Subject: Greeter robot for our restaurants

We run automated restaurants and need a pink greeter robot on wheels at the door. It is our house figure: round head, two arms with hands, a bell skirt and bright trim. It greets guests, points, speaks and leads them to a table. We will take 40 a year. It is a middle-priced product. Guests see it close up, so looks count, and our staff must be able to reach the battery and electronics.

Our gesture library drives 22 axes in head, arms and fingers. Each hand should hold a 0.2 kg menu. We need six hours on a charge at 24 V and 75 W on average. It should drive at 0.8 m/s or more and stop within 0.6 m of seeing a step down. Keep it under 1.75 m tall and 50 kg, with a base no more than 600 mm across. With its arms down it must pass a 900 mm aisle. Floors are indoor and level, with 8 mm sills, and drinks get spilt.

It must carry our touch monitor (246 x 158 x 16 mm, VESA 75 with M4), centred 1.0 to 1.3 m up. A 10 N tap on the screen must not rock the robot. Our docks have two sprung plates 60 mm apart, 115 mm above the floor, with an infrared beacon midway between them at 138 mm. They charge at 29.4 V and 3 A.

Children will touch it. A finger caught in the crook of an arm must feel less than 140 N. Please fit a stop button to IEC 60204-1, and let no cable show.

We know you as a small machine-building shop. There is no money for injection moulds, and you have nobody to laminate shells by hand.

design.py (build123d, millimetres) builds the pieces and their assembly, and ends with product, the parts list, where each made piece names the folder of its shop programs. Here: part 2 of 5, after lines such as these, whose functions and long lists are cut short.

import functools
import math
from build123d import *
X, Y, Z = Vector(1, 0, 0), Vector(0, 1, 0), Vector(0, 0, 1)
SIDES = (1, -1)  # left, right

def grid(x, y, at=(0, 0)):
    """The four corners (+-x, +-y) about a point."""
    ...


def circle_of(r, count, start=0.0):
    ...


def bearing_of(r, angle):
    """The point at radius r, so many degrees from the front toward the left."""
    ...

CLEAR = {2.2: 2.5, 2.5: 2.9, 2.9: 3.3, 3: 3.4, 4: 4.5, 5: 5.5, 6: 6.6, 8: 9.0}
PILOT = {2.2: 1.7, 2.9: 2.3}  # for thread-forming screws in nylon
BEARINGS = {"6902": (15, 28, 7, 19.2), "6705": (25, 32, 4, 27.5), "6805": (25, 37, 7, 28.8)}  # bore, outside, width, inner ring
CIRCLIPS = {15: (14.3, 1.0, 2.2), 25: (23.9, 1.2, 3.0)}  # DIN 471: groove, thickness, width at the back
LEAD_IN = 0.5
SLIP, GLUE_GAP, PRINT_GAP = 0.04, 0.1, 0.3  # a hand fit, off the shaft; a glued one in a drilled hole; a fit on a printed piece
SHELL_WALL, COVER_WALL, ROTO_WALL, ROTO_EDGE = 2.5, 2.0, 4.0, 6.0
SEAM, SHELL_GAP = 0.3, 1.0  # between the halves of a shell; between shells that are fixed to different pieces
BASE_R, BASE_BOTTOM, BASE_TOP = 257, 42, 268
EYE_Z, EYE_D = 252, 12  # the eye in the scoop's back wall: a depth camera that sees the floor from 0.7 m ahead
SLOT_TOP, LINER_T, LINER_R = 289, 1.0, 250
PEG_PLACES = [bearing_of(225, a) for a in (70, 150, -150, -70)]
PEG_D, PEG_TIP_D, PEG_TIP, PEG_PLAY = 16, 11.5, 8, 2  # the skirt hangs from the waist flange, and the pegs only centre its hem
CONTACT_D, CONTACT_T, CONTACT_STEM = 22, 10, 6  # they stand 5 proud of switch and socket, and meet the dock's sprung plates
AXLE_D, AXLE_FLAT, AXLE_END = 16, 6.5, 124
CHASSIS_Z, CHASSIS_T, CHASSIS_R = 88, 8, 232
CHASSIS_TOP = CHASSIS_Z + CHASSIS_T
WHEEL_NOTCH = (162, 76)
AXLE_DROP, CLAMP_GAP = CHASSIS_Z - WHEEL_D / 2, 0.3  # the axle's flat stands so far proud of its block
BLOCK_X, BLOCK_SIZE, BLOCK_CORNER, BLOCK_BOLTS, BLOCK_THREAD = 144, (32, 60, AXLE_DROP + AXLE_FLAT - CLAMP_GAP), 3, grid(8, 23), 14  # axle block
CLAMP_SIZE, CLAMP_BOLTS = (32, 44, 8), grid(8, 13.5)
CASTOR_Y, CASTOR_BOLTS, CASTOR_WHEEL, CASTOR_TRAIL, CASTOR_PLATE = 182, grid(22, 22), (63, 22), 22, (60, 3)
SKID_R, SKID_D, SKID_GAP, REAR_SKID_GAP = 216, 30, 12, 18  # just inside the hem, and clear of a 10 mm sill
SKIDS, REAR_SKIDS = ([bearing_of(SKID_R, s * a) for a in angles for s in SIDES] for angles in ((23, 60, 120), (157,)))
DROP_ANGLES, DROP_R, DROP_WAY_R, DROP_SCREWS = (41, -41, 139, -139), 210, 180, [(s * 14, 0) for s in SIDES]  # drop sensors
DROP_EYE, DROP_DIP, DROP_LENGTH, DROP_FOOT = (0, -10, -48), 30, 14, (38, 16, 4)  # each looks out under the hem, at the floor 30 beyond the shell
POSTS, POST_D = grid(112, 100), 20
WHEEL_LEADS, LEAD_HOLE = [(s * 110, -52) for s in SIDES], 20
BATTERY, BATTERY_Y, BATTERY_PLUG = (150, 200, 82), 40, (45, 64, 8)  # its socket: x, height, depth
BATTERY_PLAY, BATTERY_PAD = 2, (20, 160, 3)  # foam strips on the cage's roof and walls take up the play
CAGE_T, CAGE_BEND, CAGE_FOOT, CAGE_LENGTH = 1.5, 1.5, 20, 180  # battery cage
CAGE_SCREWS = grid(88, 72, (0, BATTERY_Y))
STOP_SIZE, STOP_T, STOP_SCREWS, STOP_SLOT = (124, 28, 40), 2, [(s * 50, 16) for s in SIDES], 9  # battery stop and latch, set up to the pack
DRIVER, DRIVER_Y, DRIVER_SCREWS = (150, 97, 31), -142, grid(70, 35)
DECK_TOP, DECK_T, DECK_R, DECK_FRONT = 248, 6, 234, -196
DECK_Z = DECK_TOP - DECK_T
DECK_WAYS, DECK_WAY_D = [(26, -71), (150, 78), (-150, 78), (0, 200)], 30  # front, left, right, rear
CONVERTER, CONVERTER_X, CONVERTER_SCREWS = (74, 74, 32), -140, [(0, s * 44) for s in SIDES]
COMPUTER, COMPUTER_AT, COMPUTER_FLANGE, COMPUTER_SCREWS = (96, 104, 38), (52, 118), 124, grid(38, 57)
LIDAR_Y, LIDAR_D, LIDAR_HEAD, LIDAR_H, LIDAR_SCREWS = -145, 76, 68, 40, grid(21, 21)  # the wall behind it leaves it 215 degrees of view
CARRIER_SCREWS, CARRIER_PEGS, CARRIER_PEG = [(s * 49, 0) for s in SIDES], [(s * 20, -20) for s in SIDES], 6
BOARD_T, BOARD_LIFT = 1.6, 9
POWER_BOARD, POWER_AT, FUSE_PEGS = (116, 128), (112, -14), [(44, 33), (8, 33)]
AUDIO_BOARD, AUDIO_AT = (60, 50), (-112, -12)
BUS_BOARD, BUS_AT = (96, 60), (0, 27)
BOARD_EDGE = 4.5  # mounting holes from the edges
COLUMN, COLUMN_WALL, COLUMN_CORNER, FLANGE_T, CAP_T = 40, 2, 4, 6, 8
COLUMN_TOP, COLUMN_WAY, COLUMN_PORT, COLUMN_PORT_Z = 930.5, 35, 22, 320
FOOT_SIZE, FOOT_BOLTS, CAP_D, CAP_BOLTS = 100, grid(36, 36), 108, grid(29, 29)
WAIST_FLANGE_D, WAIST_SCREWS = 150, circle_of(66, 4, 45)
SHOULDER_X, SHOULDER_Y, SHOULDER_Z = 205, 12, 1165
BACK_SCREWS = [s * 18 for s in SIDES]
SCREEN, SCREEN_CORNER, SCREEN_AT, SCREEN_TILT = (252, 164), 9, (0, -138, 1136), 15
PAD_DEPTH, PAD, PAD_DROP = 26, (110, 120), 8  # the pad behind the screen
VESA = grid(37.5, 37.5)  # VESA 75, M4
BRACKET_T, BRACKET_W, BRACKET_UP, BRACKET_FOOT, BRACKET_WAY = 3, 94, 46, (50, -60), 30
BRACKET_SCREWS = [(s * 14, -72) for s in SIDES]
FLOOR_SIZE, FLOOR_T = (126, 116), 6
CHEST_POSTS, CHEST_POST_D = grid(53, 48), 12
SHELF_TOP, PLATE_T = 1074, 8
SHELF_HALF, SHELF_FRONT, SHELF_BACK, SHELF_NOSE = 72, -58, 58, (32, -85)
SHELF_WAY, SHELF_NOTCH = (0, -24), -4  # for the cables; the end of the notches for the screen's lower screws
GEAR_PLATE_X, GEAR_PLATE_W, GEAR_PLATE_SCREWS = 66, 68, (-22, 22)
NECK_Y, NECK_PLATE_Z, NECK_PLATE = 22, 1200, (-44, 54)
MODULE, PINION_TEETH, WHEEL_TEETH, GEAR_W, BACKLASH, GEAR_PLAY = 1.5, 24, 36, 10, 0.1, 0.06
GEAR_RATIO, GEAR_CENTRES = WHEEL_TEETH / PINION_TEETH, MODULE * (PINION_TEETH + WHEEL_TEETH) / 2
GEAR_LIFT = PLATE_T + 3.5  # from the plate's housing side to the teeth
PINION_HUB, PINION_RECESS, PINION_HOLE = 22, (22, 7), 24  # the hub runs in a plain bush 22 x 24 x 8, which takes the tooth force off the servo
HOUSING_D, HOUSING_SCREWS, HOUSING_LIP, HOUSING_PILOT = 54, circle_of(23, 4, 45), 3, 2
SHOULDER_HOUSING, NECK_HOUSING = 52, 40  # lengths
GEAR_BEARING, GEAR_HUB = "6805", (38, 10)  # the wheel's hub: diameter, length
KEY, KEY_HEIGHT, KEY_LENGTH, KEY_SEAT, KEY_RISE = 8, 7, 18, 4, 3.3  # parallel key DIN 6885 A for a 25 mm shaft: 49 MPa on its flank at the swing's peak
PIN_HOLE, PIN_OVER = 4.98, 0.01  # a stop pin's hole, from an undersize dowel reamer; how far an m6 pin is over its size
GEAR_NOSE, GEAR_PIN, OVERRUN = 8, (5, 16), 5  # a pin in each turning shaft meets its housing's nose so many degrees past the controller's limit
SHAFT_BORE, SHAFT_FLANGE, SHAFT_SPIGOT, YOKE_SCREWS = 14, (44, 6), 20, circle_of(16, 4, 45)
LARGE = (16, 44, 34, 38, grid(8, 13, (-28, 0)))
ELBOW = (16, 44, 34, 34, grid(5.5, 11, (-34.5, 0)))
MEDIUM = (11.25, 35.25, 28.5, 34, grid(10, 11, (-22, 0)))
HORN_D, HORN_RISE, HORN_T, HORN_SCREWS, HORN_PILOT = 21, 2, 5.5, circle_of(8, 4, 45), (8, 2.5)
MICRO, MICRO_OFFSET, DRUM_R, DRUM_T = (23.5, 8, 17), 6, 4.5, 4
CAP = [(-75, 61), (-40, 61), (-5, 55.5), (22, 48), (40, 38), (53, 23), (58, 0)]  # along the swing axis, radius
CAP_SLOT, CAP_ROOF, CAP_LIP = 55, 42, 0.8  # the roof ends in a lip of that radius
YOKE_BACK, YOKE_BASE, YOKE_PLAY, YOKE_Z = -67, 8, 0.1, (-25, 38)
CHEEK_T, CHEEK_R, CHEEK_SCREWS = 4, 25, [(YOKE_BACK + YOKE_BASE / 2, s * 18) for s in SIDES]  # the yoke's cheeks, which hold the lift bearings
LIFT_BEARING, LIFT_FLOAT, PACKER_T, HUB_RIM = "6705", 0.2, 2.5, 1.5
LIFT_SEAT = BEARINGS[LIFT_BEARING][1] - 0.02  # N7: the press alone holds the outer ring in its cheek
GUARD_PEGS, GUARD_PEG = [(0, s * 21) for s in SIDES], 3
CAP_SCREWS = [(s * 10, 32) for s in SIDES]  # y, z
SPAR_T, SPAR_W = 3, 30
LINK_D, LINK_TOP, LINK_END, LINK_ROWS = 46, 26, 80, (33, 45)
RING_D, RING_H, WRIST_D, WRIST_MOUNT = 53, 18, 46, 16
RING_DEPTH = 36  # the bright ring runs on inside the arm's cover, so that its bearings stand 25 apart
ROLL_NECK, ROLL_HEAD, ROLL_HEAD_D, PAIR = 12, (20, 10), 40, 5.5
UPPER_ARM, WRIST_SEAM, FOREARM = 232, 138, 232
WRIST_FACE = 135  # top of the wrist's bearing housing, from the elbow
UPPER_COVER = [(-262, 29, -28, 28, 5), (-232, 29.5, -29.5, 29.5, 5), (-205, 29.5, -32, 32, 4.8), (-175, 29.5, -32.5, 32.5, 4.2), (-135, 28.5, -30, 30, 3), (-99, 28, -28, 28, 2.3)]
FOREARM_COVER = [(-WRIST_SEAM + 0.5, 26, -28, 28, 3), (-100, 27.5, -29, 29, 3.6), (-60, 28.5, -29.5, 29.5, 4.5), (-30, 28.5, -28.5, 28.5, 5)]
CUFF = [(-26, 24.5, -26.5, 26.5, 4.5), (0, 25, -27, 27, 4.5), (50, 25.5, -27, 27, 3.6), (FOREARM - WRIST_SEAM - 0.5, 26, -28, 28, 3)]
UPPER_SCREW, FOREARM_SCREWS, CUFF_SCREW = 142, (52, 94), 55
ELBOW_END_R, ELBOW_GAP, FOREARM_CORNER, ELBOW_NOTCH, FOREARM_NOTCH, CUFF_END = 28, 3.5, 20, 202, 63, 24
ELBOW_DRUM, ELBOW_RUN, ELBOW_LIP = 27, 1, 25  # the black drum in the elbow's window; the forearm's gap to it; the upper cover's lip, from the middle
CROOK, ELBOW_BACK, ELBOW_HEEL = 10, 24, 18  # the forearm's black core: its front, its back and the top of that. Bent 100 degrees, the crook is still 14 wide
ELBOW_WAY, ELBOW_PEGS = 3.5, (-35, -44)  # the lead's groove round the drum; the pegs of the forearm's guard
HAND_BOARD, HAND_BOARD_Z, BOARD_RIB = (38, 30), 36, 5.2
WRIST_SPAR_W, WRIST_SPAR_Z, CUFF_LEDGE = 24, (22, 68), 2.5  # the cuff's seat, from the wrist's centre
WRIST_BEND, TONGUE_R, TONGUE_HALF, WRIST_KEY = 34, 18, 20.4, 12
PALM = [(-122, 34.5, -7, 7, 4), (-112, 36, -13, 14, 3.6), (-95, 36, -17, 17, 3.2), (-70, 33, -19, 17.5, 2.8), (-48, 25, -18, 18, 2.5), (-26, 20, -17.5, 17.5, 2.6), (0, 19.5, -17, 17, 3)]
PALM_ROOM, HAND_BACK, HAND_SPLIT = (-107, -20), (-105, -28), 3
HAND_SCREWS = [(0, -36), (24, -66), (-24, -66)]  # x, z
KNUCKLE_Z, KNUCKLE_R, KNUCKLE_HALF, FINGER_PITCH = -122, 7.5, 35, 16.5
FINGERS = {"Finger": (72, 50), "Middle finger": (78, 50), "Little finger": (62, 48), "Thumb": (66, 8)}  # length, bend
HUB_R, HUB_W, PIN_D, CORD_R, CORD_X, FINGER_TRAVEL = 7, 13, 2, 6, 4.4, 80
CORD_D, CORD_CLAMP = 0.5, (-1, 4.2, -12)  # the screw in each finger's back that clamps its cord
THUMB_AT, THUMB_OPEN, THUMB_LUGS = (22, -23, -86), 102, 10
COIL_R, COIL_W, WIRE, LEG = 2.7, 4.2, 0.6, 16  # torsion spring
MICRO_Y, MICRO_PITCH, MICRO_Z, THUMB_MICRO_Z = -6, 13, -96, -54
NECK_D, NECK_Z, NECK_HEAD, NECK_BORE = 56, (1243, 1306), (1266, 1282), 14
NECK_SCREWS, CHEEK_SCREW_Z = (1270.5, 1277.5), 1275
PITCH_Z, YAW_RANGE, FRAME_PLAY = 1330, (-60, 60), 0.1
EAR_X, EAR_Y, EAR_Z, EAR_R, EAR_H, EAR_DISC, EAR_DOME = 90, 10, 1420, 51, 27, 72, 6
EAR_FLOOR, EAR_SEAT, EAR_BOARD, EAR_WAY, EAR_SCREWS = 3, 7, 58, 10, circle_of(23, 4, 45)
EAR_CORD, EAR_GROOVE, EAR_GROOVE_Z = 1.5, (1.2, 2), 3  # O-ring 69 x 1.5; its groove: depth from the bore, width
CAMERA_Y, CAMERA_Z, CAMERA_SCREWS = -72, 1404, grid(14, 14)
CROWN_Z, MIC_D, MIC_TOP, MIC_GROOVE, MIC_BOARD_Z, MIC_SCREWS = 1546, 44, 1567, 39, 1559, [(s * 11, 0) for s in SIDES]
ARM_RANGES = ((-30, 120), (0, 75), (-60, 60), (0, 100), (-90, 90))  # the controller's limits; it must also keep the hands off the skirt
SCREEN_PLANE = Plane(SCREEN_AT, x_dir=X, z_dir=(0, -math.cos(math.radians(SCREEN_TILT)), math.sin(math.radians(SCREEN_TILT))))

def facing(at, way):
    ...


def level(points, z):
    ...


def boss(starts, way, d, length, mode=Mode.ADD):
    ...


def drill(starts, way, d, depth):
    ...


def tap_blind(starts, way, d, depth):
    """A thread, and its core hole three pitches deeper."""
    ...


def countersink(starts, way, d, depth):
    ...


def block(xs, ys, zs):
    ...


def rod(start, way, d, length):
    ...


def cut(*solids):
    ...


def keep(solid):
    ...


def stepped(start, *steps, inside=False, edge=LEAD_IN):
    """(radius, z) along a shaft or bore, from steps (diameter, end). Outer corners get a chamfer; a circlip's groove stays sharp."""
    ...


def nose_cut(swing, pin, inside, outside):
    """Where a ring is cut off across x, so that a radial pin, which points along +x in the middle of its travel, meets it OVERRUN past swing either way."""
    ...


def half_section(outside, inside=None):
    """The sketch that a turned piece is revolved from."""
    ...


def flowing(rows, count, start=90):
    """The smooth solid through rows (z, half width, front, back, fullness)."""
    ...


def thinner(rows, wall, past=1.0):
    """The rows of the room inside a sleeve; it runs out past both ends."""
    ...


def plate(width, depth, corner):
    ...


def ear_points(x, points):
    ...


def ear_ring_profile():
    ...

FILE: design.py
def make_ear_ring():
    with BuildPart() as ring:
        revolve(half_section(*ear_ring_profile()), Axis.Z)
        drill(level(EAR_SCREWS, 0), Z, CLEAR[2.9], EAR_FLOOR)
    return ring.part


EAR_DISC_R, EAR_GROOVE_R = EAR_DISC / 2 - 0.1, EAR_DISC / 2 - EAR_GROOVE[0]
EAR_GROOVE_ENDS = [EAR_GROOVE_Z - s * EAR_GROOVE[1] / 2 for s in SIDES]
EAR_DOME_R = (EAR_DISC_R ** 2 + EAR_DOME ** 2) / (2 * EAR_DOME)


def make_ear_disc():
    """Its O-ring holds it in the ear ring; a suction cup draws it out, and frees the screws that close the head."""
    with BuildPart() as disc:
        with BuildSketch(Plane.XZ):
            with BuildLine():
                Polyline((0, EAR_SEAT + EAR_DOME), (0, 0), (EAR_DISC_R - LEAD_IN, 0), (EAR_DISC_R, LEAD_IN), (EAR_DISC_R, EAR_SEAT))
                RadiusArc((EAR_DISC_R, EAR_SEAT), (0, EAR_SEAT + EAR_DOME), -EAR_DOME_R)
            make_face()
            with Locations((EAR_GROOVE_R, EAR_GROOVE_Z)):
                Rectangle(2, EAR_GROOVE[1], align=(Align.MIN, Align.CENTER), mode=Mode.SUBTRACT)
        revolve(axis=Axis.Z)
    return disc.part


def make_microphone_cap():
    """The black puck on the crown; the head's halves close in its groove."""
    foot = CROWN_Z - 5.2
    with BuildPart() as cap:
        revolve(half_section(stepped(foot, (MIC_D, CROWN_Z - 3.2), (MIC_GROOVE, CROWN_Z), (MIC_D, MIC_TOP), edge=0.4)), Axis.Z)
        drill([(0, 0, foot)], Z, MIC_GROOVE - 4, MIC_TOP - foot - 2)
        boss(level(MIC_SCREWS, MIC_BOARD_Z), Z, 5, MIC_TOP - MIC_BOARD_Z - 1)
        drill(level(MIC_SCREWS, MIC_BOARD_Z), Z, PILOT[2.2], 6)
        drill(level(circle_of(13, 4, 45), MIC_TOP), -Z, 2.5, 3)  # sound holes
    return cap.part


def make_head_frame():
    """Straddles the pitch servo, and carries shells, ears and camera."""
    gap, deck, pad = MEDIUM[3] / 2 + HORN_RISE + FRAME_PLAY, EAR_Z - 30, EAR_X - SHELL_WALL
    with BuildPart() as frame:
        with BuildSketch(Plane.YZ.offset(gap)):
            with Locations((NECK_Y, PITCH_Z)):
                Circle(14)
            Polygon((NECK_Y - 14, PITCH_Z), (NECK_Y + 14, PITCH_Z), (NECK_Y + 14, deck), (EAR_Y - 26, deck), align=None)
        extrude(amount=SPAR_T)
        with BuildSketch(Plane.YZ.offset(gap)):  # a saddle that stops on the horn's rim
            with Locations((NECK_Y, PITCH_Z)):
                Rectangle(26, 14, align=(Align.CENTER, Align.MIN))
                Circle((HORN_D + PRINT_GAP) / 2, mode=Mode.SUBTRACT)
        extrude(amount=-HUB_RIM)
        with BuildSketch(Plane.XZ.offset(-NECK_Y)):  # lead-in
            Polygon((gap - 1, PITCH_Z - 7), (gap - 1, PITCH_Z - 15), (gap + 5 / 3, PITCH_Z - 15), align=None)
        extrude(amount=15, both=True, mode=Mode.SUBTRACT)
        with BuildSketch(Plane.XZ.offset(-NECK_Y)):
            Polygon((gap, PITCH_Z + 18), (gap + SPAR_T, PITCH_Z + 18), (pad - 20, deck), (gap, deck), align=None)
        extrude(amount=1.25, both=True)
        add(block((0, pad), (EAR_Y - 26, NECK_Y + 14), (deck, deck + 3)))
        boss(ear_points(pad, [(0, 0)]), -X, 58, 4)
        boss(ear_points(pad, EAR_SCREWS), -X, 8, 11)
        drill(ear_points(pad, EAR_SCREWS), -X, PILOT[2.9], 11)
        drill(ear_points(pad, [(0, 0)]), -X, EAR_WAY, 4)
        countersink([(gap + SPAR_T, NECK_Y + u, PITCH_Z + v) for u, v in HORN_SCREWS], -X, 2.5, SPAR_T)
        mirror(about=Plane.YZ)
        add(block((-10, 10), (CAMERA_Y + 4, EAR_Y), (deck, deck + 3)))
        add(block((-18, 18), (CAMERA_Y + 3, CAMERA_Y + 7), (CAMERA_Z - 18, CAMERA_Z + 18)))
        posts = [(u, CAMERA_Y, CAMERA_Z + v) for u, v in CAMERA_SCREWS]
        boss(posts, Y, 5, 3)
        drill(posts, Y, PILOT[2.2], 7)
        drill([(0, CAMERA_Y, CAMERA_Z)], Y, 14, 8)
        drill([(0, EAR_Y + 8, deck)], Z, 26, 3)
    return frame.part


# ================================================================ arm covers
def make_shoulder_cap():
    """Slides on over the yoke; the slot lets the arm rise."""
    def bullet(wall):
        with BuildPart() as solid:
            with BuildSketch():
                with BuildLine():
                    curve = [(x - wall * max(x, 0) / CAP[-1][0], max(r - wall, 0)) for x, r in CAP]
                    Spline(*curve, tangents=[(1, 0), (0, -1)])
                    Polyline(curve[-1], (curve[0][0], 0), curve[0])
                make_face()
            revolve(axis=Axis.X)
            cut(block((-80, 80), (-CAP_SLOT / 2 - wall, CAP_SLOT / 2 + wall), (-80, CAP_ROOF + wall)))
        return solid.part

    seat = YOKE_BACK + YOKE_BASE
    with BuildPart() as cap:
        add(bullet(0))
        fillet(cap.faces().filter_by(Plane.XY).edges().sort_by(Axis.X)[-1], CAP_LIP)
        cut(bullet(COVER_WALL))
        add(block((seat, seat + 4), (-CAP_SLOT / 2, CAP_SLOT / 2), (CAP_SCREWS[0][1] - 6, CAP_ROOF)))
        drill([(seat, y, z) for y, z in CAP_SCREWS], X, CLEAR[3], 4)
    return cap.part


def cover_half(rows):
    """The half on the +x side of a sleeve; both sides of an arm take the same piece."""
    return (flowing(rows, 10, 180) - flowing(thinner(rows, COVER_WALL), 10, 180)) & block((SEAM / 2, 40), (-40, 40), (-300, 300))


def cover_boss(rows, seat, heights, d=3):
    """Wells for recessed screws, standing on the face at x = seat."""
    starts = [(seat, 0, z) for z in heights]
    add([rod(at, X, 10, 15) & flowing(thinner(rows, COVER_WALL / 2), 10, 180) for at in starts])
    drill(starts, X, CLEAR[d], 15)
    drill([(seat + 2, 0, z) for z in heights], X, 6.4, 15)


def cover_forks(rows, face, width, heights):
    """Ribs that straddle a spar whose outer face is at x = face."""
    inside = flowing(thinner(rows, COVER_WALL / 2), 10, 180)
    for z in heights:
        add((block((face - SPAR_T, 40), (-40, 40), (z - 1, z + 1)) & inside) - block((0, face), (-width / 2 - 0.2, width / 2 + 0.2), (z - 2, z + 2)))


def make_upper_arm_cover():
    face, cheek = ELBOW[3] / 2 + SPAR_T, ELBOW[3] / 2 + HORN_RISE + SPAR_T + 0.6
    with BuildPart() as cover:
        add(cover_half(UPPER_COVER))
        cut(block((0, 40), (-40, 40), (-300, -UPPER_ARM)) - rod((0, 0, -UPPER_ARM), X, 2 * ELBOW_END_R, 40))
        cut(block((0, cheek), (-40, 40), (-300, -ELBOW_NOTCH)))
        lip = block((ELBOW_WAY, 40), (-40, 40), (-ELBOW_NOTCH, COVER_WALL - ELBOW_NOTCH)) & flowing(thinner(UPPER_COVER, COVER_WALL / 2), 10, 180)
        add(lip - block((0, 40), (-ELBOW_LIP, ELBOW_LIP), (-300, 0)))  # it holds the elbow's guard
        cover_forks(UPPER_COVER, face, SPAR_W, (-152, -185))
        cover_boss(UPPER_COVER, face, [-UPPER_SCREW])
        drill([(0, 0, -UPPER_ARM)], X, 6, 40)  # the hole on the elbow's axis
    return cover.part


def make_forearm_cover():
    face, top = ELBOW[3] / 2 + HORN_RISE + SPAR_T, -ELBOW_END_R - ELBOW_GAP
    with BuildPart() as cover:
        add(cover_half(FOREARM_COVER))
        with BuildSketch(Plane.YZ) as outline:
            Polygon((-28, top), (-28, top - 25), (-40, top - 50), (-40, -150), (40, -150), (40, top - 50), (28, top - 25), (28, top), align=None)
            fillet(outline.vertices().group_by(Axis.Y)[-1], FOREARM_CORNER)
        extrude(amount=40, mode=Mode.INTERSECT)
        cut(block((0, face + 0.6), (-40, 40), (-FOREARM_NOTCH, 0)))
        cover_boss(FOREARM_COVER, face, [-s for s in FOREARM_SCREWS])
    return cover.part


def make_cuff():
    """The lower forearm: it turns with the wrist, and holds the hand between its cheeks. A pocket seats it on the whole length of a wrist spar."""
    face, inside = ELBOW[3] / 2, flowing(thinner(CUFF, COVER_WALL / 2), 10, 180)
    (width, height), (low, high), half, play = HAND_BOARD, WRIST_SPAR_Z, WRIST_SPAR_W / 2, PRINT_GAP / 2
    with BuildPart() as cuff:
        add(cover_half(CUFF))
        with BuildSketch(Plane.YZ):
            Rectangle(80, 40, align=(Align.CENTER, Align.MAX))
            Ellipse(CUFF[1][3] + 1, CUFF_END, mode=Mode.SUBTRACT)
        extrude(amount=40, mode=Mode.SUBTRACT)
        cut(block((0, TONGUE_HALF + 0.4), (-40, 40), (-40, 0)))
        pad = block((face, 40), (-half - CUFF_LEDGE, half + CUFF_LEDGE), (low - CUFF_LEDGE, high + CUFF_LEDGE)) & inside
        add(pad - block((0, face + SPAR_T), (-half - play, half + play), (low - play, high + play)))
        add(block((face, face + SPAR_T + 1), (-BOARD_RIB / 2, BOARD_RIB / 2), (low - CUFF_LEDGE, HAND_BOARD_Z + height / 2 - 1)))
        drill([(face + SPAR_T, 0, CUFF_SCREW)], X, CLEAR[3], 15)
        drill([(face + SPAR_T + 2, 0, CUFF_SCREW)], X, 6.4, 15)
        slot, reach = BOARD_T / 2 + PRINT_GAP / 2, height / 2 + PRINT_GAP
        cut(block((0, width / 2 + PRINT_GAP), (-slot, slot), (HAND_BOARD_Z - reach, HAND_BOARD_Z + reach)))
        add(rod((TONGUE_HALF, 0, 0), X, 26, 10) & inside)
        with BuildSketch(Plane.YZ.offset(TONGUE_HALF)):
            Rectangle(WRIST_KEY, WRIST_KEY)
        extrude(amount=-3)
        drill([(0, 0, 0)], X, CLEAR[2.9], 40)
        drill([(TONGUE_HALF + 1, 0, 0)], X, 6.4, 15)
    return cuff.part


# ================================================================ hands
FINGER_X = [FINGER_PITCH * (1.5 - k) for k in range(4)]
KNUCKLES = [Pos(x, 0, KNUCKLE_Z) for x in FINGER_X]
MICRO_X = [MICRO_PITCH * (1.5 - k) for k in range(4)]


def thumb_root(side=1):
    """The thumb's frame when it is wide open; it closes toward its own -y, as the fingers do."""
    return Pos(side * THUMB_AT[0], *THUMB_AT[1:]) * Rot(-THUMB_OPEN, 0, 0) * Rot(0, 0, 180)


@functools.cache
def hand_body(wall=0.0):
    body = flowing(thinner(PALM, wall, 0), 14, 270)
    return body & block((-50, 50), (-30, 30), PALM_ROOM) if wall == COVER_WALL else body


def palm(side):
    """Palm, wrist tongue and knuckles of the left (1) or right (-1) hand."""
    thumb_x, thumb_y, thumb_z = side * THUMB_AT[0], *THUMB_AT[1:]
    inside = hand_body(COVER_WALL / 2)
    with BuildPart() as ball:
        with BuildSketch(Plane.XZ):
            Ellipse(13, 27)
            split(bisect_by=Plane.YZ)
        revolve(axis=Axis.Z)
    with BuildPart() as hand:
        add(hand_body())
        boss([(-TONGUE_HALF, 0, 0)], X, 2 * TONGUE_R, 2 * TONGUE_HALF)
        boss([(-KNUCKLE_HALF, 0, KNUCKLE_Z)], X, 2 * KNUCKLE_R, 2 * KNUCKLE_HALF)
        add(Pos(thumb_x - side * 2, thumb_y + 10, thumb_z + 9) * Rot(0, 0, 90) * ball.part)  # the ball of the thumb
        boss([(thumb_x - THUMB_LUGS, thumb_y, thumb_z)], X, 2 * KNUCKLE_R, 2 * THUMB_LUGS)
        cut(hand_body(COVER_WALL))
        cut(block((-50, 50), (HAND_SPLIT, 30), HAND_BACK))
        add(block((thumb_x - THUMB_LUGS, thumb_x + THUMB_LUGS), (thumb_y, -8), (thumb_z - 3, thumb_z + 7)))
        add([rod((x, HAND_SPLIT, z), -Y, 6, 25) & inside for x, z in HAND_SCREWS])
        drill([(x, HAND_SPLIT, z) for x, z in HAND_SCREWS], -Y, PILOT[2.2], 9)
        add(block((-25, 12) if side > 0 else (-12, 25), (-25, MICRO_Y), (MICRO_Z + 11, MICRO_Z + 13)) & inside)  # ribs that press the servos home
        add(block((side * 12, side * 25), (-25, MICRO_Y), (MICRO_Z + 11, MICRO_Z + 13)) & inside)
        add(block((-side * 8, -side * 6), (-25, MICRO_Y), (THUMB_MICRO_Z - 4, THUMB_MICRO_Z + 4)) & inside)
        for x in FINGER_X:
            cut(block((x - HUB_W / 2 - 0.3, x + HUB_W / 2 + 0.3), (-20, 20), (-140, KNUCKLE_Z + HUB_R + 2)))
        drill([(x - (COIL_W - WIRE) / 2, COIL_R, KNUCKLE_Z) for x in FINGER_X], Z, 1.2, LEG + 1)
        drill([(x + CORD_X, -CORD_R, KNUCKLE_Z) for x in FINGER_X], Z, 2.4, LEG + 1)
        with Locations(*[(x + CORD_X, -CORD_R, PALM_ROOM[0] - 1.5) for x in FINGER_X]):  # flared, so that the cords run over no edge
            Cone(1.2, 2.6, 4, mode=Mode.SUBTRACT)
        drill([(-40, 0, KNUCKLE_Z)], X, PIN_D + PRINT_GAP, 80)
        with BuildSketch(Plane.YZ.offset(thumb_x)):
            with Locations((thumb_y, thumb_z)):
                Circle(HUB_R + 0.8)
                Polygon((0, HUB_R + 0.8), (-20, HUB_R + 6), (-20, -25), (-2, -25), (HUB_R + 0.8, 0), align=None)
        extrude(amount=HUB_W / 2 + 0.3, both=True, mode=Mode.SUBTRACT)
        root = Plane(thumb_root(side))
        drill([root.from_local_coords((-(COIL_W - WIRE) / 2, COIL_R, 0))], root.z_dir, 1.2, LEG + 1)
        drill([(thumb_x - CORD_X, thumb_y + CORD_R, thumb_z)], (0, 1, 1), 2.4, 16)
        drill([(thumb_x - 14, thumb_y, thumb_z)], X, PIN_D + PRINT_GAP, 28)
        cut(block((-5, 5), (-9, 9), (PALM_ROOM[1] - 1, 25)), block((-5, 5), (-20, 0), (3, 25)))  # the leads' way through the wrist
        for s in SIDES:
            with BuildSketch(Plane.YZ.offset(s * TONGUE_HALF)):
                Rectangle(WRIST_KEY + 0.3, WRIST_KEY + 0.3, rotation=WRIST_BEND)
            extrude(amount=3.3, both=True, mode=Mode.SUBTRACT)
        drill([(-30, 0, 0)], X, PILOT[2.9], 60)
    return hand.part


def make_left_palm():
    return palm(1)


def make_right_palm():
    return palm(-1)


def make_hand_back():
    """Closes either palm; the five servos lie in its pockets."""
    length, width, height = MICRO
    floor, middle, inside = MICRO_Y + height, MICRO_Z + MICRO_OFFSET, hand_body(COVER_WALL / 2)
    with BuildPart() as back:
        add(hand_body())
        cut(hand_body(COVER_WALL))
        add(block((-25.5, 25.5), (HAND_SPLIT, 30), (middle - length / 2 - 1.8, middle + length / 2 + 1.8)) & inside)
        add(block((-length / 2 - 1.8, length / 2 + 1.8), (HAND_SPLIT, 30), (THUMB_MICRO_Z - width / 2 - 1.8, THUMB_MICRO_Z + width / 2 + 1.8)) & inside)
        add([rod((x, HAND_SPLIT, z), Y, 7.5, 25) & inside for x, z in HAND_SCREWS])
        keep(block((-50, 50), (HAND_SPLIT, 30), (HAND_BACK[0] + 0.2, HAND_BACK[1] - 0.2)))
        across, along = (width + PRINT_GAP) / 2, (length + PRINT_GAP) / 2
        for x in MICRO_X:
            cut(block((x - across, x + across), (0, floor), (middle - along, middle + along)))
        cut(block((-along, along), (0, floor), (THUMB_MICRO_Z - across, THUMB_MICRO_Z + across)))
        drill([(x, HAND_SPLIT, z) for x, z in HAND_SCREWS], Y, CLEAR[2.2], 20)
        drill([(x, HAND_SPLIT + 2.5, z) for x, z in HAND_SCREWS], Y, 4.8, 20)
    return back.part


def make_finger(name):
    """One curved digit on a slit hub: the spring sits in the slit. The cord runs in a groove beside it, through the root and round to a clamp in the back."""
    length, bend = FINGERS[name]
    straight, tip = 18, 6
    radius = (length - straight) / math.radians(bend)

    def across(s, wide, thick):
        a = max(s - straight, 0) / radius
        at = (0, -radius * (1 - math.cos(a)), -min(s, straight) - radius * math.sin(a))
        return Wire([Edge.make_ellipse(wide / 2, thick / 2, Plane(at, x_dir=X, z_dir=(0, -math.sin(a), -math.cos(a))))])

    shank = [(0, 12.2, 12), (6, 12.3, 12.2), (12, 12.7, 12.7), (18, 13.9, 13.8), (24, 15, 14.8)]
    shank += [(24 + (length - tip - 24) * k / 7, 15 - 2 * k / 7, 14.8 - 2.5 * k / 7) for k in range(1, 8)]
    dome = [(length - tip + tip * math.sin(a), 13 * math.cos(a), 12.3 * math.cos(a)) for a in map(math.radians, (25, 50, 72))]
    with BuildPart() as finger:
        add(Solid.make_loft([across(*row) for row in shank + dome]))
        boss([(-HUB_W / 2, 0, 0)], X, 2 * HUB_R, HUB_W)
        cut(block((-COIL_W / 2 - 0.3, COIL_W / 2 + 0.3), (-10, 10), (-COIL_R - 2.5, 10)))
        cut(rod((CORD_X - 0.7, 0, 0), X, 2 * HUB_R + 0.6, 1.4) - rod((0, 0, 0), X, 2 * CORD_R - CORD_D, 10))
        with BuildSketch(Plane.XZ.offset(-CORD_CLAMP[1])):  # the clamp's well, and the cord's channel to it
            with Locations(CORD_CLAMP[::2]):
                Circle(2.5)
            SlotArc(Edge.make_line(CORD_CLAMP[::2], (CORD_X, -CORD_R)), 1.6)
        extrude(amount=-HUB_R, mode=Mode.SUBTRACT)
        drill([CORD_CLAMP], -Y, PILOT[2.2], 7.5)
        drill([((COIL_W - WIRE) / 2, COIL_R, 0)], -Z, 1.2, LEG + 1)
        drill([(-10, 0, 0)], X, PIN_D + PRINT_GAP, 20)
    return finger.part


# ================================================================ chassis, deck and column
def shifted(points, x=0, y=0):
    return [(u + x, v + y) for u, v in points]


def board_holes(size, at=(0, 0)):
    return grid(size[0] / 2 - BOARD_EDGE, size[1] / 2 - BOARD_EDGE, at)


BATTERY_ENDS = [BATTERY_Y - s * BATTERY[1] / 2 for s in SIDES]  # front, back
STOP_PLACES = [(x, end - s * y) for s, end in zip(SIDES, BATTERY_ENDS) for x, y in STOP_SCREWS]
DROP_PLACES = [Rot(0, 0, angle) * Pos(0, -DROP_R, CHASSIS_Z) for angle in DROP_ANGLES]
DROP_LEADS = [bearing_of(DROP_WAY_R, angle) for angle in DROP_ANGLES]
DROP_SIGHT = facing(DROP_EYE, (-Y).rotate(Axis.X, DROP_DIP))


def make_chassis_plate():
    with BuildPart() as chassis:
        with BuildSketch() as outline:
            Circle(CHASSIS_R)
            with Locations(*[(s * (WHEEL_NOTCH[0] + 50), 0) for s in SIDES]):
                Rectangle(100, 2 * WHEEL_NOTCH[1], mode=Mode.SUBTRACT)
            fillet([v for v in outline.vertices() if abs(v.Y) > 1], 8)
            with Locations(*WHEEL_LEADS, *DROP_LEADS):
                Circle(LEAD_HOLE / 2, mode=Mode.SUBTRACT)
        extrude(amount=CHASSIS_T)
        for points, d in (([p for s in SIDES for p in shifted(BLOCK_BOLTS, s * BLOCK_X)] + SKIDS + REAR_SKIDS, CLEAR[6]), (POSTS, CLEAR[8]),
                          ([p for s in SIDES for p in shifted(CASTOR_BOLTS, 0, s * CASTOR_Y)], 6), (STOP_PLACES, 5),
                          (CAGE_SCREWS + shifted(DRIVER_SCREWS, 0, DRIVER_Y) + [tuple((at * Pos(*p)).position)[:2] for at in DROP_PLACES for p in DROP_SCREWS], 4)):
            drill(level(points, 0), Z, d, CHASSIS_T)
    return chassis.part


def make_axle_block():
    """Its bore is open below, where the clamp bears on the whole flat of the axle."""
    length, width, height = BLOCK_SIZE
    with BuildPart() as axle_block:
        extrude(plate(length, width, BLOCK_CORNER), amount=-height)
        drill([(-length / 2, 0, -AXLE_DROP)], X, AXLE_D, length)
        tap_blind(level(BLOCK_BOLTS, 0), -Z, 6, BLOCK_THREAD)
        tap_blind(level(CLAMP_BOLTS, -height), Z, 6, BLOCK_THREAD)
    return axle_block.part


def make_axle_clamp():
    with BuildPart() as clamp:
        extrude(plate(*CLAMP_SIZE[:2], BLOCK_CORNER), amount=CLAMP_SIZE[2])
        drill(level(CLAMP_BOLTS, 0), Z, CLEAR[6], CLAMP_SIZE[2])
    return clamp.part


def make_drop_holder():
    """Hangs under the chassis plate, and aims a drop sensor."""
    width, depth, thick = DROP_FOOT
    with BuildPart() as holder:
        extrude(plate(width, depth, 4), amount=-thick)
        add(block((-4, 4), (-5, 3), (DROP_EYE[2] + 6, 0)))
        boss([DROP_SIGHT.origin], -DROP_SIGHT.z_dir, EYE_D + 6, DROP_LENGTH + 2)
        drill([DROP_SIGHT.origin], -DROP_SIGHT.z_dir, EYE_D + PRINT_GAP, DROP_LENGTH)
        drill([DROP_SIGHT.origin], -DROP_SIGHT.z_dir, EYE_D - 1.5, DROP_LENGTH + 8)
        drill(level(DROP_SCREWS, 0), -Z, CLEAR[4], thick)
    return holder.part


def pillar(d, length, thread, depth, both=True):
    with BuildPart() as post:
        revolve(half_section(stepped(0, (d, length))), Axis.Z)
        tap_blind([(0, 0, length)], -Z, thread, depth)
        if both:
            tap_blind([(0, 0, 0)], Z, thread, depth)
    return post.part

DECK_POST = (POST_D, DECK_Z - CHASSIS_TOP, 8, 16)  # diameter, length, thread, its depth
CHEST_POST = (CHEST_POST_D, SHELF_TOP - PLATE_T - COLUMN_TOP - FLOOR_T, 5, 12)
SKID, REAR_SKID = ((SKID_D, CHASSIS_Z - gap, 6, 14) for gap in (SKID_GAP, REAR_SKID_GAP))


def make_deck_post():
    return pillar(*DECK_POST)


def make_chest_post():
    return pillar(*CHEST_POST)


def skid_profile(d, length, *_):
    return [(d / 2 - 6, 0), (d / 2, 6), (d / 2, length - LEAD_IN), (d / 2 - LEAD_IN, length)]


def make_skid(d, length, thread, depth):
    with BuildPart() as skid:
        revolve(half_section(skid_profile(d, length)), Axis.Z)
        tap_blind([(0, 0, length)], -Z, thread, depth)
    return skid.part


def bent_strip(middle, thickness, radius):
    """The section of a bent sheet, from the corners of its middle line."""
    with BuildSketch() as section:
        with BuildLine():
            FilletPolyline(*middle, radius=radius + thickness / 2)
        trace(line_width=thickness)
    return section.sketch


CAGE_INSIDE = (BATTERY[0] + 2 * BATTERY_PLAY, BATTERY[2] + BATTERY_PLAY)


def make_battery_cage():
    half, top, foot = (CAGE_INSIDE[0] + CAGE_T) / 2, CAGE_INSIDE[1] + CAGE_T / 2, CAGE_T / 2
    with BuildPart() as cage:
        middle = [(-half - CAGE_FOOT, foot), (-half, foot), (-half, top), (half, top), (half, foot), (half + CAGE_FOOT, foot)]
        extrude(Plane.XZ * bent_strip(middle, CAGE_T, CAGE_BEND), amount=CAGE_LENGTH / 2, both=True)
        drill(level(shifted(CAGE_SCREWS, 0, -BATTERY_Y), 0), Z, CLEAR[4], CAGE_T)
    return cage.part


def make_battery_stop():
    width, foot, height = STOP_SIZE
    with BuildPart() as stop:
        middle = [(foot, STOP_T / 2), (STOP_T / 2, STOP_T / 2), (STOP_T / 2, height)]
        extrude(Plane.YZ * bent_strip(middle, STOP_T, STOP_T), amount=width / 2, both=True)
        with BuildSketch():
            with Locations(*STOP_SCREWS):
                SlotOverall(STOP_SLOT, CLEAR[5], rotation=90)
        extrude(amount=STOP_T, mode=Mode.SUBTRACT)
    return stop.part


COMPUTERS = [(s * COMPUTER_AT[0], COMPUTER_AT[1]) for s in SIDES]
DRIVER_PLACE, CONVERTER_PLACE = Pos(0, DRIVER_Y, CHASSIS_TOP), Pos(CONVERTER_X, 0, DECK_Z) * Rot(180, 0, 0)


def make_deck():
    with BuildPart() as deck:
        with BuildSketch() as outline:
            Circle(DECK_R)
            with Locations((0, DECK_FRONT)):
                Rectangle(2 * DECK_R, 60, align=(Align.CENTER, Align.MAX), mode=Mode.SUBTRACT)
            fillet([v for v in outline.vertices() if v.Y < -1], 20)
            with Locations(*DECK_WAYS):
                Circle(DECK_WAY_D / 2, mode=Mode.SUBTRACT)
        extrude(amount=DECK_T)
        for points, d in ((POSTS + FOOT_BOLTS, CLEAR[8]), (PEG_PLACES + shifted(CARRIER_SCREWS, 0, LIDAR_Y), 5), ([p for at in COMPUTERS for p in shifted(COMPUTER_SCREWS, *at)], 4),
                          (shifted(CONVERTER_SCREWS, CONVERTER_X), 4), (shifted(CARRIER_PEGS, 0, LIDAR_Y), CARRIER_PEG),
                          (board_holes(POWER_BOARD, POWER_AT) + board_holes(AUDIO_BOARD, AUDIO_AT), 3)):
            drill(level(points, 0), Z, d, DECK_T)
    return deck.part


def tube_profile(d, bore, length):
    edge = min(LEAD_IN, (d - bore) / 6)
    return stepped(0, (d, length), edge=edge), stepped(0, (bore, length), inside=True, edge=edge)


def turned(profile):
    with BuildPart() as piece:
        revolve(half_section(*profile), Axis.Z)
    return piece.part


SHELL_SPACER = (PEG_D, CLEAR[5], BASE_TOP - ROTO_WALL - DECK_TOP)
PEG_H = SLOT_TOP - BASE_TOP - LINER_T  # to the skirt's underside


def peg_profile():
    outside = stepped(0, (PEG_D, PEG_H - PEG_PLAY), (PEG_TIP_D, PEG_H + PEG_TIP), edge=1)
    return outside, stepped(0, (CLEAR[5], PEG_H + PEG_TIP), inside=True, edge=0.3)


def make_shell_spacer():
    return turned(tube_profile(*SHELL_SPACER))


def make_skirt_peg():
    return turned(peg_profile())


CONTACT_LENGTH = 12


def contact_profile():
    relief = CONTACT_STEM - 1.5
    return stepped(-CONTACT_LENGTH, (CONTACT_STEM, -2), (relief, 0), (CONTACT_D, CONTACT_T), edge=0.6), None


def make_charging_contact():
    return turned(contact_profile())


COLUMN_LENGTH = COLUMN_TOP - CAP_T - DECK_TOP - FLANGE_T
COLUMN_PORTS = [(way, COLUMN_PORT_Z + 40 * k) for k, way in enumerate((X, Y, -X))]  # side, height


def make_column_tube():
    with BuildPart() as tube:
        with BuildSketch():
            RectangleRounded(COLUMN, COLUMN, COLUMN_CORNER)
            RectangleRounded(COLUMN - 2 * COLUMN_WALL, COLUMN - 2 * COLUMN_WALL, COLUMN_CORNER - COLUMN_WALL, mode=Mode.SUBTRACT)
        extrude(amount=COLUMN_LENGTH)
        for way, z in COLUMN_PORTS:
            drill([Z * (z - DECK_TOP - FLANGE_T)], way, COLUMN_PORT, COLUMN)
    return tube.part


def make_column_foot():
    with BuildPart() as foot:
        extrude(plate(FOOT_SIZE, FOOT_SIZE, 10), amount=FLANGE_T)
        drill([(0, 0, 0)], Z, COLUMN_WAY, FLANGE_T)
        drill(level(FOOT_BOLTS, 0), Z, CLEAR[8], FLANGE_T)
    return foot.part


def make_waist_flange():
    with BuildPart() as flange:
        with BuildSketch():
            Circle(WAIST_FLANGE_D / 2)
            with Locations((0.25, 0.25)):  # two sides of the hole bear on the tube, the others leave room for its tolerance
                RectangleRounded(COLUMN + 0.6, COLUMN + 0.6, COLUMN_CORNER - 0.5, mode=Mode.SUBTRACT)
        extrude(amount=FLANGE_T)
        drill(level(WAIST_SCREWS, 0), Z, 4, FLANGE_T)
    return flange.part


def make_column_cap():
    with BuildPart() as cap:
        with BuildSketch():
            Circle(CAP_D / 2)
            Circle(COLUMN_WAY / 2, mode=Mode.SUBTRACT)
        extrude(amount=CAP_T)
        drill(level(CAP_BOLTS, 0), Z, 8, CAP_T)
    return cap.part


# ================================================================ chest frame and its geared joints
PLATE_FEET = [(s * (GEAR_PLATE_X - PLATE_T / 2), SHOULDER_Y + y) for s in SIDES for y in GEAR_PLATE_SCREWS]


def make_chest_floor():
    with BuildPart() as floor:
        extrude(plate(*FLOOR_SIZE, 10), amount=FLOOR_T)
        drill([(0, 0, 0)], Z, DECK_WAY_D, FLOOR_T)
        drill(level(CAP_BOLTS, 0), Z, CLEAR[8], FLOOR_T)
        drill(level(CHEST_POSTS, 0), Z, CLEAR[5], FLOOR_T)
    return floor.part


def make_chest_shelf():
    with BuildPart() as shelf:
        with BuildSketch() as outline:
            with Locations((0, SHELF_BACK)):
                Rectangle(2 * SHELF_HALF, SHELF_BACK - SHELF_FRONT, align=(Align.CENTER, Align.MAX))
                Rectangle(2 * SHELF_NOSE[0], SHELF_BACK - SHELF_NOSE[1], align=(Align.CENTER, Align.MAX))
            with Locations(*[(x, SHELF_NOTCH) for x, _ in VESA[:2]]):  # the screen's lower screws ride in through these, on a straight driver
                Rectangle(2 * (VESA[0][0] - SHELF_NOSE[0]), 90, align=(Align.CENTER, Align.MAX), mode=Mode.SUBTRACT)
            fillet(outline.vertices(), 4)
            with Locations(SHELF_WAY):
                Circle(DECK_WAY_D / 2, mode=Mode.SUBTRACT)
        extrude(amount=PLATE_T)
        for points, d in ((CHEST_POSTS, CLEAR[5]), (PLATE_FEET, CLEAR[4]), (BRACKET_SCREWS, 4), (board_holes(BUS_BOARD, BUS_AT), 3)):
            drill(level(points, 0), Z, d, PLATE_T)
        tap_blind([(x, SHELF_BACK, PLATE_T / 2) for x in BACK_SCREWS], -Y, 4, 10)
    return shelf.part


def servo_seat(servo, turn):
    """Where a servo stands on its gear plate: the plate's housing side is z = 0, the pinion lies toward +x."""
    return Pos(GEAR_CENTRES, 0, -servo[3] / 2) * Rot(0, 0, turn)


SWING_SEAT, YAW_SEAT = servo_seat(LARGE, 180), servo_seat(MEDIUM, 90)


def seat_screws(servo, seat):
    return [tuple((seat * Pos(x, y)).position)[:2] for x, y in servo[4]]


def gear_plate_holes(servo, seat):
    outside = BEARINGS[GEAR_BEARING][1]
    drill([(0, 0, 0)], Z, outside - 3, PLATE_T)
    drill([(0, 0, 0)], Z, outside, HOUSING_PILOT)  # the first bearing pilots the housing
    drill([(GEAR_CENTRES, 0, 0)], Z, PINION_HOLE, PLATE_T)
    drill(level(HOUSING_SCREWS, 0), Z, CLEAR[3], PLATE_T)
    drill(level(seat_screws(servo, seat), 0), Z, CLEAR[2.5], PLATE_T)


def make_shoulder_plate():
    top, bottom = SHOULDER_Z - NECK_PLATE_Z, SHOULDER_Z - SHELF_TOP
    with BuildPart() as upright:
        extrude(Pos((top + bottom) / 2, 0) * plate(bottom - top, GEAR_PLATE_W, 2), amount=PLATE_T)
        gear_plate_holes(LARGE, SWING_SEAT)
        for x, way in ((top, X), (bottom, -X)):
            tap_blind([(x, y, PLATE_T / 2) for y in GEAR_PLATE_SCREWS], way, 4, 10)
    return upright.part


def make_neck_plate():
    front, back = NECK_PLATE
    with BuildPart() as bridge:
        extrude(Pos(NECK_Y - (front + back) / 2, 0) * plate(back - front, 2 * GEAR_PLATE_X + 4, 6), amount=PLATE_T)
        gear_plate_holes(MEDIUM, YAW_SEAT)
        drill([(NECK_Y - y, x, 0) for x, y in PLATE_FEET], Z, CLEAR[4], PLATE_T)
    return bridge.part


SHAFT_D, SEAT_D, BEARING_W = BEARINGS[GEAR_BEARING][:3]
BARREL_D, BARREL_MOUTH = SEAT_D + 8, SEAT_D - 3
SWING_MIDDLE = sum(ARM_RANGES[0]) / 2
SHOULDER_STOP = (SHOULDER_HOUSING, SWING_MIDDLE, nose_cut(ARM_RANGES[0][1] - SWING_MIDDLE, GEAR_PIN[0], BARREL_MOUTH, BARREL_D))  # housing's length, the way its nose opens, the cut
NECK_STOP = (NECK_HOUSING, 0, nose_cut(YAW_RANGE[1], GEAR_PIN[0], BARREL_MOUTH, BARREL_D))


def housing_profile(length):
    end = -length - GEAR_NOSE
    return stepped(end, (BARREL_D, -14), (HOUSING_D, 0)), stepped(end, (BARREL_MOUTH, HOUSING_LIP - length), (SEAT_D, 0), inside=True, edge=0.3)


def housing(length, opening, stop):
    """What is left of its nose stops the shaft's pin, before the cables wind up or the servo's encoder repeats."""
    with BuildPart() as barrel:
        revolve(half_section(*housing_profile(length)), Axis.Z)
        cut(block((stop, HOUSING_D), (-HOUSING_D, HOUSING_D), (-length - GEAR_NOSE, -length)).rotate(Axis.Z, opening))
        tap_blind(level(HOUSING_SCREWS, 0), -Z, 3, 9)
    return barrel.part


def spacer_size(bearing, length, inner=False):
    """Holds the two outer rings apart, or the two inner ones: that one backs them while the shaft is pressed in, so that the balls carry nothing."""
    bore, outside, _, ring = BEARINGS[bearing]
    return (ring - 0.3, bore + 0.1, length) if inner else (outside - 0.1, outside - 3.1, length)


def between_bearings(length):
    return length + HOUSING_PILOT - HOUSING_LIP - 2 * BEARING_W


COLLAR = spacer_size(GEAR_BEARING, GEAR_LIFT - HOUSING_PILOT, inner=True)  # between the first inner ring and the gear wheel


def tooth_ring(teeth):
    """Involute spur teeth of 20 degrees; one stands on +x."""
    pitch = MODULE * teeth / 2
    base, tip, root = pitch * math.cos(math.radians(20)), pitch + MODULE, pitch - 1.25 * MODULE

    def half(r):
        roll = math.acos(min(base / r, 1))
        return (math.pi * MODULE / 2 - BACKLASH) / (2 * pitch) + math.tan(math.radians(20)) - math.radians(20) - math.tan(roll) + roll

    low = max(base, root + 0.6)
    flank = [(r, half(r)) for r in (low + (tip - low) * k / 4 for k in range(5))]
    foot = (root, half(low) + 0.4 / root)
    with BuildSketch() as ring:
        with BuildLine():
            for k in range(teeth):
                def at(r, a, turn=2 * math.pi * k / teeth):
                    return (r * math.cos(turn + a), r * math.sin(turn + a))
                for s in SIDES:
                    Spline(*[at(r, s * a) for r, a in flank])
                    Line(at(foot[0], s * foot[1]), at(low, s * flank[0][1]))
                ThreePointArc(at(tip, -half(tip)), at(tip, 0), at(tip, half(tip)))
                ThreePointArc(at(*foot), at(root, math.pi / teeth), at(root, 2 * math.pi / teeth - foot[1]))
        make_face()
    return ring.sketch


GEAR_TOP = GEAR_LIFT + GEAR_W
HUB_TOP = GEAR_TOP + GEAR_HUB[1]


def pinion_profile():
    hub, tip = (PINION_HUB - GEAR_PLAY) / 2, MODULE * (PINION_TEETH + 2) / 2
    outside = [(hub - LEAD_IN, HORN_RISE), (hub, HORN_RISE + LEAD_IN), (hub, GEAR_LIFT)]
    return outside + [(tip, GEAR_LIFT), (tip, GEAR_TOP)], stepped(HORN_RISE, (6, GEAR_TOP - PINION_RECESS[1]), (PINION_RECESS[0], GEAR_TOP), inside=True, edge=0.3)


def make_pinion():
    with BuildPart() as pinion:
        revolve(half_section(*pinion_profile()), Axis.Z)
        drill([(0, 0, GEAR_LIFT)], Z, 50, GEAR_W)
        extrude(Plane.XY.offset(GEAR_LIFT) * tooth_ring(PINION_TEETH), amount=GEAR_W)
        revolve(half_section(pinion_profile()[1]), Axis.Z, mode=Mode.SUBTRACT)
        drill(level(HORN_SCREWS, 0), Z, CLEAR[2.5], GEAR_TOP)
    return pinion.part


def wheel_profile(stock=0.0):
    tip, hub = MODULE * (WHEEL_TEETH + 2) / 2, GEAR_HUB[0] / 2
    outside = [(tip, GEAR_LIFT), (tip, GEAR_TOP), (hub, GEAR_TOP), (hub, HUB_TOP - LEAD_IN), (hub - LEAD_IN, HUB_TOP)]
    return outside, stepped(GEAR_LIFT, (SHAFT_D + GEAR_PLAY - 2 * stock, HUB_TOP), inside=True, edge=0.3)


def make_gear_wheel():
    with BuildPart() as wheel:
        revolve(half_section(wheel_profile()[0]), Axis.Z)
        drill([(0, 0, GEAR_LIFT)], Z, 60, GEAR_W)
        extrude(Plane.XY.offset(GEAR_LIFT) * tooth_ring(WHEEL_TEETH), amount=GEAR_W)
        revolve(half_section(wheel_profile()[1]), Axis.Z, mode=Mode.SUBTRACT)
        cut(block((0, SHAFT_D / 2 + KEY_RISE), (-KEY / 2, KEY / 2), (GEAR_LIFT, HUB_TOP)))
    return wheel.part


KEY_PLANE = Plane((SHAFT_D / 2 - KEY_SEAT, 0, (GEAR_LIFT + HUB_TOP) / 2), x_dir=Z, z_dir=X)  # the floor of the key's seat; x runs along the shaft


def key_seat():
    with BuildSketch(KEY_PLANE) as seat:
        SlotOverall(KEY_LENGTH, KEY)
    extrude(seat.sketch, amount=KEY_SEAT + 0.5, mode=Mode.SUBTRACT)


def gear_pin_z(length):
    return -length - GEAR_NOSE / 2 - 0.5


FLANGE_FACE = GEAR_PLATE_X - SHOULDER_X - YOKE_BACK  # where the yoke sits on the shoulder shaft


def shoulder_shaft_profile():
    groove, clip, _ = CIRCLIPS[SHAFT_D]
    flange, thick = SHAFT_FLANGE
    start, end = FLANGE_FACE - 3, HUB_TOP + 3.5
    outside = stepped(start, (SHAFT_SPIGOT - SLIP, FLANGE_FACE), (flange, FLANGE_FACE + thick), (27.5, HOUSING_LIP - SHOULDER_HOUSING),
                      (SHAFT_D, HUB_TOP), (groove, HUB_TOP + clip + 0.1), (SHAFT_D, end))
    return outside, stepped(start, (SHAFT_BORE, end), inside=True)


def make_shoulder_shaft():
    with BuildPart() as shaft:
        revolve(half_section(*shoulder_shaft_profile()), Axis.Z)
        drill(level(YOKE_SCREWS, FLANGE_FACE), Z, 4, SHAFT_FLANGE[1])
        drill([(0, 0, gear_pin_z(SHOULDER_HOUSING))], X, PIN_HOLE, SHAFT_D)
        key_seat()
    return shaft.part


NECK_HEAD_D = NECK_D - 2 * SHELL_WALL - 0.2
NECK_CLIP_Z = HOUSING_LIP - NECK_HOUSING


def neck_shaft_profile():
    groove, clip, _ = CIRCLIPS[SHAFT_D]
    start, (under, end) = gear_pin_z(NECK_HOUSING) - 6, (z - NECK_PLATE_Z for z in NECK_HEAD)
    outside = stepped(start, (SHAFT_D, NECK_CLIP_Z - clip - 0.1), (groove, NECK_CLIP_Z), (SHAFT_D, HUB_TOP), (30, under), (NECK_HEAD_D, end))
    return outside, stepped(start, (NECK_BORE, end), inside=True)


def make_neck_shaft():
    under, top = (z - NECK_PLATE_Z for z in NECK_HEAD)
    flat = MEDIUM[3] / 2
    with BuildPart() as shaft:
        revolve(half_section(*neck_shaft_profile()), Axis.Z)
        for s in SIDES:
            cut(block((-30, 30), (s * flat, s * 30), (under, top)))
            tap_blind([(x, s * flat, CHEEK_SCREW_Z - NECK_PLATE_Z) for x in (PAIR, -PAIR)], -s * Y, 3, 8)
        tap_blind([(-NECK_HEAD_D / 2, 0, z - NECK_PLATE_Z) for z in NECK_SCREWS], X, 3, 9)
        drill([(0, 0, gear_pin_z(NECK_HOUSING))], X, PIN_HOLE, SHAFT_D)
        key_seat()
    return shaft.part


BRACKET_FACE = -PAD_DEPTH - SHELL_WALL  # in the screen's plane
BRACKET_ROOT = (SHELF_TOP - SCREEN_PLANE.offset(BRACKET_FACE).origin.Z) / math.cos(math.radians(SCREEN_TILT))
BRACKET_Y = SCREEN_PLANE.from_local_coords((0, BRACKET_ROOT, BRACKET_FACE)).Y
BRACKET_WAIST = 10  # the foot's width runs so far up the leg


def make_screen_bracket():
    """Its origin is the sharp corner between foot and leg."""
    tilt = math.radians(SCREEN_TILT)
    leg = Plane((0, 0, 0), x_dir=X, z_dir=SCREEN_PLANE.z_dir)
    corner = (BRACKET_T / 2 / math.tan(math.pi / 4 - tilt / 2), BRACKET_T / 2)
    with BuildPart() as bracket:
        middle = [(BRACKET_FOOT[1] - BRACKET_Y, corner[1]), corner, (corner[0] + 20 * math.sin(tilt), corner[1] + 20 * math.cos(tilt))]
        extrude(Plane.YZ * bent_strip(middle, BRACKET_T, BRACKET_T), amount=BRACKET_FOOT[0] / 2, both=True)
        with BuildSketch(leg):
            with Locations((0, BRACKET_WAIST)):
                RectangleRounded(BRACKET_W, BRACKET_UP - BRACKET_ROOT - BRACKET_WAIST, 5, align=(Align.CENTER, Align.MIN))
            with Locations((0, -BRACKET_ROOT)):
                Circle(BRACKET_WAY / 2, mode=Mode.SUBTRACT)
                with Locations(*VESA):
                    Circle(CLEAR[4] / 2, mode=Mode.SUBTRACT)
        extrude(amount=-BRACKET_T)
        drill(level(shifted(BRACKET_SCREWS, 0, -BRACKET_Y), 0), Z, CLEAR[4], BRACKET_T)
    return bracket.part


YOKE_HALF = (LARGE[3] - YOKE_PLAY) / 2
WRIST_ROWS = (11,)
UPPER_ROLL = (RING_D, RING_DEPTH, ARM_RANGES[2][1] + OVERRUN)  # housing's diameter and depth, the angle at which the pin meets its nose
WRIST_ROLL = (WRIST_D, RING_H, ARM_RANGES[4][1] + OVERRUN)


def roll_head_z(depth):
    """The middle of a roll shaft's head, from the top of its housing."""
    return -depth - ROLL_NECK - ROLL_HEAD[1] / 2


def yoke_outline():
    """Seen along the swing axis: x is the height. Its long edges lead the cheeks on."""
    return Pos(sum(YOKE_Z) / 2, 0) * plate(YOKE_Z[1] - YOKE_Z[0], 2 * YOKE_HALF, 2)


def make_shoulder_yoke():
    with BuildPart() as yoke:
        extrude(Plane((YOKE_BACK, 0, 0), x_dir=Z, z_dir=X) * yoke_outline(), amount=YOKE_BASE)
        chamfer(yoke.faces().sort_by(Axis.X)[-1].edges(), LEAD_IN)
        drill([(YOKE_BACK, 0, 0)], X, SHAFT_SPIGOT, YOKE_BASE)
        drill([(YOKE_BACK, y, z) for y, z in YOKE_SCREWS], X, CLEAR[4], YOKE_BASE)
        drill([(YOKE_BACK, y, z) for y, z in CAP_SCREWS], X, 3, YOKE_BASE)
        for s in SIDES:
            tap_blind([(x, s * YOKE_HALF, z) for x, z in CHEEK_SCREWS], -s * Y, 4, 10)
    return yoke.part


def make_yoke_cheek():
    """Holds the lift servo's case and one lift bearing, so that the servo's output takes torque only."""
    with BuildPart() as cheek:
        with BuildSketch() as outline:
            Circle(CHEEK_R)
            Rectangle(-YOKE_BACK, 2 * CHEEK_R, align=(Align.MAX, Align.CENTER))
            fillet(outline.vertices().group_by(Axis.X)[0], 2)
        extrude(amount=CHEEK_T)
        drill([(0, 0, 0)], Z, LIFT_SEAT, CHEEK_T)
        countersink(level(LARGE[4], CHEEK_T), -Z, 2.5, CHEEK_T)
        drill(level(CHEEK_SCREWS, 0), Z, CLEAR[4], CHEEK_T)
        drill(level(GUARD_PEGS, 0), Z, GUARD_PEG + PRINT_GAP, CHEEK_T)
    return cheek.part


def make_servo_guard():
    """Rounds off the lift servo's nose: the link passes it with a gap of 1 that never changes, and no finger is drawn in."""
    nose, tail, width, thick, _ = LARGE
    with BuildPart() as guard:
        with BuildSketch():
            Circle(CHEEK_R)
            with Locations((nose + PRINT_GAP / 2, 0)):
                RectangleRounded(nose + tail, width + PRINT_GAP, 2.5, align=(Align.MAX, Align.CENTER), mode=Mode.SUBTRACT)
            with Locations((-nose, 0)):
                Rectangle(CHEEK_R, 2 * CHEEK_R, align=(Align.MAX, Align.CENTER), mode=Mode.SUBTRACT)
        extrude(amount=(thick - PRINT_GAP) / 2, both=True)
        boss(level(GUARD_PEGS, -thick / 2 - 3), Z, GUARD_PEG, thick + 6)
    return guard.part


def lift_hub_profile():
    """z = 0 on the horn's face: a rim that centres on the horn, the bearing's seat, a pilot for the fork plate."""
    pilot, top = HORN_PILOT[0] - SLIP, PACKER_T + HORN_PILOT[1]
    return stepped(-HUB_RIM, (BEARINGS[LIFT_BEARING][0], PACKER_T), (pilot, top), edge=0.3), stepped(-HUB_RIM, (HORN_D + SLIP, 0), (4, top), inside=True, edge=0.3)


def make_lift_hub():
    with BuildPart() as hub:
        revolve(half_section(*lift_hub_profile()), Axis.Z)
        drill(level(HORN_SCREWS, 0), Z, CLEAR[2.5], PACKER_T)
    return hub.part


def pairs(heights):
    return [(s * PAIR, v) for v in heights for s in SIDES]


def spar_holes(horn=(), frame=(), tapped=()):
    for points, d in ((horn, 2.5), (frame, 3)):
        if points:
            countersink(level(points, SPAR_T), -Z, d, SPAR_T)
    if tapped:
        drill([(0, v, 0) for v in tapped], Z, 3, SPAR_T)
    if horn is HORN_SCREWS:
        drill([(0, 0, 0)], Z, HORN_PILOT[0], SPAR_T)


def make_fork_plate():
    with BuildPart() as fork:
        with BuildSketch() as outline:
            Circle(15)
            with Locations((0, -LINK_ROWS[-1] - 6)):
                RectangleRounded(21, LINK_ROWS[-1] + 6, 4, align=(Align.CENTER, Align.MIN))
            fillet([v for v in outline.vertices() if -15 < v.Y < -5], 8)
        extrude(amount=SPAR_T)
        spar_holes(HORN_SCREWS, pairs([-s for s in LINK_ROWS]))
    return fork.part


def make_fork_packer():
    """Between the link's flat and the fork plate, which passes outside the yoke's cheek."""
    with BuildPart() as packer:
        extrude(Pos(0, -sum(LINK_ROWS) / 2) * plate(21, LINK_ROWS[1] - LINK_ROWS[0] + 12, 4), amount=PACKER_T)
        drill(level(pairs([-s for s in LINK_ROWS]), 0), Z, CLEAR[3], PACKER_T)
    return packer.part


TAIL_SCREWS = [(y, -x) for x, y in MEDIUM[4] if x < -22]  # across, and back from the output
ELBOW_SCREWS = [(y, -x - UPPER_ARM) for x, y in ELBOW[4]]
UPPER_HEAD_Z = roll_head_z(RING_DEPTH) - LINK_END


def make_upper_spar():
    top, bottom = UPPER_HEAD_Z + 6, min(z for _, z in ELBOW_SCREWS) - 5
    with BuildPart() as spar:
        with BuildSketch():
            with Locations((0, (top + bottom) / 2)):
                RectangleRounded(SPAR_W, top - bottom, 3)
            with Locations((0, -168)):
                SlotOverall(34, 14, rotation=90, mode=Mode.SUBTRACT)
        extrude(amount=SPAR_T)
        spar_holes(ELBOW_SCREWS, pairs([UPPER_HEAD_Z]), [-UPPER_SCREW])
    return spar.part


def make_forearm_spar():
    """Narrow in the crook of the elbow, where it lies flush with the forearm's guard."""
    with BuildPart() as spar:
        with BuildSketch() as outline:
            edge = [(CROOK, 0), (CROOK, -46), (12, -56), (12, -WRIST_FACE + 4)]
            Polygon(*[(-u, v) for u, v in edge], *edge[::-1], align=None)
            Circle(14)
            fillet([v for v in outline.vertices() if v.Y < -1], 4)
            with Locations((0, -sum(FOREARM_SCREWS) / 2)):
                SlotOverall(28, 10, rotation=90, mode=Mode.SUBTRACT)
        extrude(amount=SPAR_T)
        spar_holes(HORN_SCREWS, pairs([z - WRIST_FACE for z in WRIST_ROWS]), [-s for s in FOREARM_SCREWS])
        drill([(0, v, 0) for v in ELBOW_PEGS], Z, GUARD_PEG + PRINT_GAP, SPAR_T)
    return spar.part
